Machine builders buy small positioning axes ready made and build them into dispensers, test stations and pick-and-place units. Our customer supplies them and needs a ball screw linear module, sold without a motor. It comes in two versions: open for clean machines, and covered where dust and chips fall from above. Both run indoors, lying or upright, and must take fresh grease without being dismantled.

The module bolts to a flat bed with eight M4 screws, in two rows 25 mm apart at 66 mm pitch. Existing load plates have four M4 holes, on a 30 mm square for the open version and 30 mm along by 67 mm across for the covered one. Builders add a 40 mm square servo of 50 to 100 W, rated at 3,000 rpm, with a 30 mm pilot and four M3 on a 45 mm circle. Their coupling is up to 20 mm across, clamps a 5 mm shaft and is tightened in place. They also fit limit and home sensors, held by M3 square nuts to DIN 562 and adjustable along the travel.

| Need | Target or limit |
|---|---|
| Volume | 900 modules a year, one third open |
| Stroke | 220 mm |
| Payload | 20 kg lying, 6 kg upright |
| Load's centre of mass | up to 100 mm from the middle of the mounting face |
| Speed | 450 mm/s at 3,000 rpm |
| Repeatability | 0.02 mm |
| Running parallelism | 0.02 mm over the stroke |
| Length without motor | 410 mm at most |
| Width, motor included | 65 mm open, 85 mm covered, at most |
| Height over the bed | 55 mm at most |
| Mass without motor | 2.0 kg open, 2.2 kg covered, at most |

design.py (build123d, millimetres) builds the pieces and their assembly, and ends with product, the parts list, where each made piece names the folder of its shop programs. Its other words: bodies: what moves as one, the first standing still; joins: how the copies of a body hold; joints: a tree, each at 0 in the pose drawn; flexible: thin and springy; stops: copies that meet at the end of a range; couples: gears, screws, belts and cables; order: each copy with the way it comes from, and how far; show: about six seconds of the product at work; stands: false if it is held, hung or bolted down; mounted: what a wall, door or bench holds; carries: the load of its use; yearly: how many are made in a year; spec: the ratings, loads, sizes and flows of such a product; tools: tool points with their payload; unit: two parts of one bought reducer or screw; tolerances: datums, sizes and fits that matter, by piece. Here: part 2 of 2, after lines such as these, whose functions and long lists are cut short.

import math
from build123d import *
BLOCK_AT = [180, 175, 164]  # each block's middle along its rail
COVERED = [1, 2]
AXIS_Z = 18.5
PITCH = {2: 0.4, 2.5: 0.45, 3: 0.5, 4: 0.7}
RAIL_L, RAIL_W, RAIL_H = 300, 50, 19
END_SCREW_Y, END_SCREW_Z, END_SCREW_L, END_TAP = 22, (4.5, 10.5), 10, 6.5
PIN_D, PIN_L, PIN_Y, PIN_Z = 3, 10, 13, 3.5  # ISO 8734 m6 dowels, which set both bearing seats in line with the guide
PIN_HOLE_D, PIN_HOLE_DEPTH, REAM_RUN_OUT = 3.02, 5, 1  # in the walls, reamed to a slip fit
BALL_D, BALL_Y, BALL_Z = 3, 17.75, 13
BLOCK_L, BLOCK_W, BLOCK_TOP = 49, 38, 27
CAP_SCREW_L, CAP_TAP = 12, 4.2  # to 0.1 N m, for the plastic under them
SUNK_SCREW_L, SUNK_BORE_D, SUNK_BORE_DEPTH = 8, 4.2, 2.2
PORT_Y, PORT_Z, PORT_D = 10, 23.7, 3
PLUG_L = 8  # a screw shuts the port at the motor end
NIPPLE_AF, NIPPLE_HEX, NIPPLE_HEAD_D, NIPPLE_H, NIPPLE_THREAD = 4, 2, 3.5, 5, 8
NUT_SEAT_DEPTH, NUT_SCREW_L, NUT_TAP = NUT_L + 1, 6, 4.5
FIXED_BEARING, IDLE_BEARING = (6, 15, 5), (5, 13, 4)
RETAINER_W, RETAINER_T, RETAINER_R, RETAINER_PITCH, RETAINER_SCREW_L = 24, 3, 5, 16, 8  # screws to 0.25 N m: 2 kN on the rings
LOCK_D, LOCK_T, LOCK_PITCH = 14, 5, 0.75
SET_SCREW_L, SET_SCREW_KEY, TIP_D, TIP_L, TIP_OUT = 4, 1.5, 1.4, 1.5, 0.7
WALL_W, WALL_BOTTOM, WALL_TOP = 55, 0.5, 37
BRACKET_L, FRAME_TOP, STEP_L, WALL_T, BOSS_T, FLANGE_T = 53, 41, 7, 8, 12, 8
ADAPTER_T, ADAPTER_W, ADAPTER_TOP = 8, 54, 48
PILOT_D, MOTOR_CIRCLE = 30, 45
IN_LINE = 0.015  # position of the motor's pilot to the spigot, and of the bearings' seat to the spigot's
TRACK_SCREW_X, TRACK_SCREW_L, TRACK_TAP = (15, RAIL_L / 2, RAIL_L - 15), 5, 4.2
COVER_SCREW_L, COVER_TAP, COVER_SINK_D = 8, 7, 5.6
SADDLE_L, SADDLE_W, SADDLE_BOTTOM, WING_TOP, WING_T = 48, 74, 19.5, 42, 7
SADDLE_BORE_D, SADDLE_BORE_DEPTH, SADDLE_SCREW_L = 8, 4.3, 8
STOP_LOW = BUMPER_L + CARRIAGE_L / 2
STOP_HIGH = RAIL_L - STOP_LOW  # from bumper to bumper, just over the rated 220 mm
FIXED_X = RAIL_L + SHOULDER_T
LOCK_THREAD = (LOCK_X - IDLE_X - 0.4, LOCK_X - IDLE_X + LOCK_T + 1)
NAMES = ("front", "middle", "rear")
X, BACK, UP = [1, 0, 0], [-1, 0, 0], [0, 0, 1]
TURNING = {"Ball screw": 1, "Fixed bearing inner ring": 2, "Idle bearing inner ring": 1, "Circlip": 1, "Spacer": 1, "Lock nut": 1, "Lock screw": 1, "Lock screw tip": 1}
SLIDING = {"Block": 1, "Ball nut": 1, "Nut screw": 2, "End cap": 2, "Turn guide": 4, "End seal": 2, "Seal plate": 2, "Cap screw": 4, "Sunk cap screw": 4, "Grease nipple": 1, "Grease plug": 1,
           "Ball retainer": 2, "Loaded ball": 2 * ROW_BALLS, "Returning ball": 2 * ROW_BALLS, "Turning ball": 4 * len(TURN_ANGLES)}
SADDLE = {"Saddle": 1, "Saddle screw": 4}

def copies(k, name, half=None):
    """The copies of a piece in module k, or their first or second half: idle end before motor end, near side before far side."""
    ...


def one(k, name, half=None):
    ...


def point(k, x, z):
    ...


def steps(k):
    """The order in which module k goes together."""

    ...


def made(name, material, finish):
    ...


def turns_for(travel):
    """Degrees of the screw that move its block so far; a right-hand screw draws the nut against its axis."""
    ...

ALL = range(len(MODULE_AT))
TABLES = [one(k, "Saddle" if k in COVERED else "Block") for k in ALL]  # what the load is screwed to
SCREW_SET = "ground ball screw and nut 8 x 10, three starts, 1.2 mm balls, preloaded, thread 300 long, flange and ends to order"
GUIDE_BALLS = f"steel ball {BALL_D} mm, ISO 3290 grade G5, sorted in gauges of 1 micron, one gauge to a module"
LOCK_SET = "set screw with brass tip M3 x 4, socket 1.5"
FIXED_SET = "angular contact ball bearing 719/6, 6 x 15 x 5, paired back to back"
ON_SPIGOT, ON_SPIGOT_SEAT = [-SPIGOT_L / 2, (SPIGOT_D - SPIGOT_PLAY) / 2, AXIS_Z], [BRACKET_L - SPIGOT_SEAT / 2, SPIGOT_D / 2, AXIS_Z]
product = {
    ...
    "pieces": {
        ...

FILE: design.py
        "Lock nut": {"folder": "lock_nut", "material": "steel C45", "finish": "blackened steel",
                     "threads": [{"male": False, "d": FIXED_BEARING[0], "pitch": LOCK_PITCH, "from": [0, 0, 0], "to": [0, 0, LOCK_T]}]},
        **made("End cap", "PA6-GF30", "black plastic"),
        **made("Turn guide", "acetal (POM)", "white plastic"),
        **made("End seal", "rubber NBR", "black rubber"),
        **made("Seal plate", "steel DC01", "blackened steel"),
        **made("Ball retainer", "stainless steel 304", "stainless steel"),
        "Ball screw": {"bought": SCREW_SET, "material": "bearing steel", "finish": "bright steel", "grams": 118,
                       "threads": [{"male": True, "d": FIXED_BEARING[0], "pitch": LOCK_PITCH, "from": [0, 0, LOCK_THREAD[0]], "to": [0, 0, LOCK_THREAD[1]]}]},
        "Ball nut": {"bought": SCREW_SET, "material": "bearing steel", "finish": "grey steel", "grams": 21},
        "Fixed bearing inner ring": {"bought": FIXED_SET, "material": "bearing steel", "finish": "bright steel", "grams": 1.3},
        "Fixed bearing outer ring": {"bought": FIXED_SET, "material": "bearing steel", "finish": "bright steel", "grams": 2.6},
        "Idle bearing inner ring": {"bought": "BEARING 695"},
        "Idle bearing outer ring": {"bought": "BEARING 695"},
        "Circlip": {"bought": "shaft circlip DIN 471 5 x 0.6, groove 4.8 x 0.7", "material": "spring steel", "finish": "blackened steel", "flexible": True},
        **{name: {"bought": GUIDE_BALLS, "material": "bearing steel", "finish": "chrome", "grams": 0.11} for name in ("Loaded ball", "Returning ball", "Turning ball")},
        "Bumper": {"bought": "push-in polyurethane bumper 5.5 x 6, stem 4, 95 Shore A", "material": "TPU", "finish": "black rubber", "grams": 0.2},
        "Grease nipple": {"bought": "grease nipple M3, ball head, thread 8 long, copper-plated", "material": "brass", "finish": "copper", "grams": 0.6,
                          "threads": [{"male": True, "d": PORT_D, "pitch": PITCH[PORT_D], "from": [0, 0, 0], "to": [0, 0, -NIPPLE_THREAD]}]},
        "Grease plug": {"bought": f"ISO7380 M3x{PLUG_L}", "finish": "blackened steel"},
        "Lock screw": {"bought": LOCK_SET, "material": "steel, 45H", "finish": "black steel", "grams": 0.12,
                       "threads": [{"male": True, "d": 3, "pitch": PITCH[3], "from": [0, 0, TIP_OUT], "to": [0, 0, SET_SCREW_L]}]},
        "Lock screw tip": {"bought": LOCK_SET, "material": "brass", "finish": "brass", "grams": 0.02},
        "Guide pin": {"bought": "hardened dowel pin 3 m6 x 10, steel, ISO 8734", "material": "hardened steel, 60 HRC", "finish": "ground steel", "grams": 0.55},
        "Rail screw": {"bought": f"ISO4762 M3x{END_SCREW_L}", "finish": "blackened steel"},
        "Adapter screw": {"bought": f"ISO4762 M3x{END_SCREW_L}", "finish": "blackened steel"},
        "Retainer screw": {"bought": f"ISO4762 M2.5x{RETAINER_SCREW_L}", "finish": "blackened steel"},
        "Nut screw": {"bought": f"ISO4762 M2.5x{NUT_SCREW_L}", "finish": "blackened steel"},
        "Cap screw": {"bought": f"ISO4762 M2x{CAP_SCREW_L}"},
        "Sunk cap screw": {"bought": f"ISO4762 M2x{SUNK_SCREW_L}", "finish": "blackened steel"},
        "Saddle screw": {"bought": f"ISO4762 M4x{SADDLE_SCREW_L}", "finish": "blackened steel"},
        "Cover screw": {"bought": f"ISO10642 M2.5x{COVER_SCREW_L}", "finish": "blackened steel"},
        "Track screw": {"bought": f"ISO10642 M2x{TRACK_SCREW_L}", "finish": "blackened steel"},
    },
    "bodies": {
        "frame": [one(k, "Rail") for k in ALL],
        **{f"{NAMES[k]} screw": [c for name in TURNING for c in copies(k, name)] for k in ALL},
        **{f"{NAMES[k]} carriage": [c for name in SLIDING | (SADDLE if k in COVERED else {}) for c in copies(k, name)] for k in ALL},
    },
    # Every screw in metal goes in with removable thread locker, which is not listed
    "joins": [
        *[[c, one(k, wall), "press"] for k in ALL for end, wall in enumerate(("End plate", "Motor bracket")) for c in copies(k, "Bumper", end)],
        *[[c, one(k, "Rail"), "press"] for k in ALL for c in copies(k, "Guide pin")],
        *[[one(k, "Circlip"), one(k, "Ball screw"), "snap"] for k in ALL],
    ],
    "joints": [
        *[{"name": f"{NAMES[k]} slide", "type": "slide", "on": "frame", "moves": f"{NAMES[k]} carriage", "at": point(k, BLOCK_AT[k], BALL_Z), "axis": X,
           "range": [STOP_LOW - BLOCK_AT[k], STOP_HIGH - BLOCK_AT[k]]} for k in ALL],
        *[{"name": f"{NAMES[k]} screw", "type": "hinge", "on": "frame", "moves": f"{NAMES[k]} screw", "at": point(k, FIXED_X, AXIS_Z), "axis": X} for k in ALL],
    ],
    "couples": [{"follows": f"{NAMES[k]} screw", "drive": f"{NAMES[k]} slide", "ratio": turns_for(1), "between": [one(k, "Ball screw"), one(k, "Ball nut")], "unit": True} for k in ALL],
    "stops": [{"joint": f"{NAMES[k]} slide", "at": stop - BLOCK_AT[k], "between": [one(k, "Seal plate", end), one(k, "Bumper", end)]} for k in ALL for end, stop in enumerate((STOP_LOW, STOP_HIGH))],
    "tools": [{"on": TABLES[k], "at": point(k, BLOCK_AT[k], WING_TOP if k in COVERED else BLOCK_TOP), "payload_kg": 20} for k in ALL],
    "carries": [{"on": [TABLES[k]], "newtons": 200} for k in ALL],
    "stands": False,
    "mounted": [one(k, "Rail") for k in ALL],  # by the customer's eight M4, which go in with the cover off
    # First the span of each rail's and each block's raceways is gauged, and the balls are picked to give the pair its preload.
    # Grease holds balls and turn guides until their cap is screwed down.
    "order": [step for k in reversed(ALL) for step in steps(k)],
    "show": [{"move": {f"{NAMES[k]} slide": x - BLOCK_AT[k] for k, x in enumerate(places)}, "seconds": 1.5}
             for places in ((STOP_LOW + 1, STOP_HIGH - 1, STOP_LOW + 1), (STOP_HIGH - 1, STOP_LOW + 1, STOP_HIGH - 1), (RAIL_L / 3,) * 3, BLOCK_AT)],
    "tolerances": {
        "Motor bracket": {"datums": [[BRACKET_L, 0, WALL_TOP], ON_SPIGOT_SEAT, [PIN_HOLE_DEPTH / 2, PIN_Y + PIN_HOLE_D / 2, PIN_Z]],
                          "features": [{"at": ON_SPIGOT_SEAT, "size": "H6"}, {"at": [BOSS_T / 2, FIXED_BEARING[1] / 2, AXIS_Z], "size": "H6", "position": IN_LINE}]},
        "Motor adapter": {"datums": [[0, 0, WALL_TOP], ON_SPIGOT, [ADAPTER_T / 2, 0, ADAPTER_TOP]],
                          "features": [{"at": ON_SPIGOT, "size": "js7"}, {"at": [ADAPTER_T / 2, PILOT_D / 2, AXIS_Z], "size": "H7", "position": IN_LINE}]},
    },
    "spec": {"grams": 1600 + 2 * 1800,
             "loads": [{"on": TABLES[k], "newtons": 59, "way": X} for k in ALL],  # the rated 6 kg, upright
             "mates": [[one(0, "Motor adapter"), f"PCD {MOTOR_CIRCLE}"], [one(0, "Block"), "M4"], [one(COVERED[0], "Saddle"), "M4"]]},
}
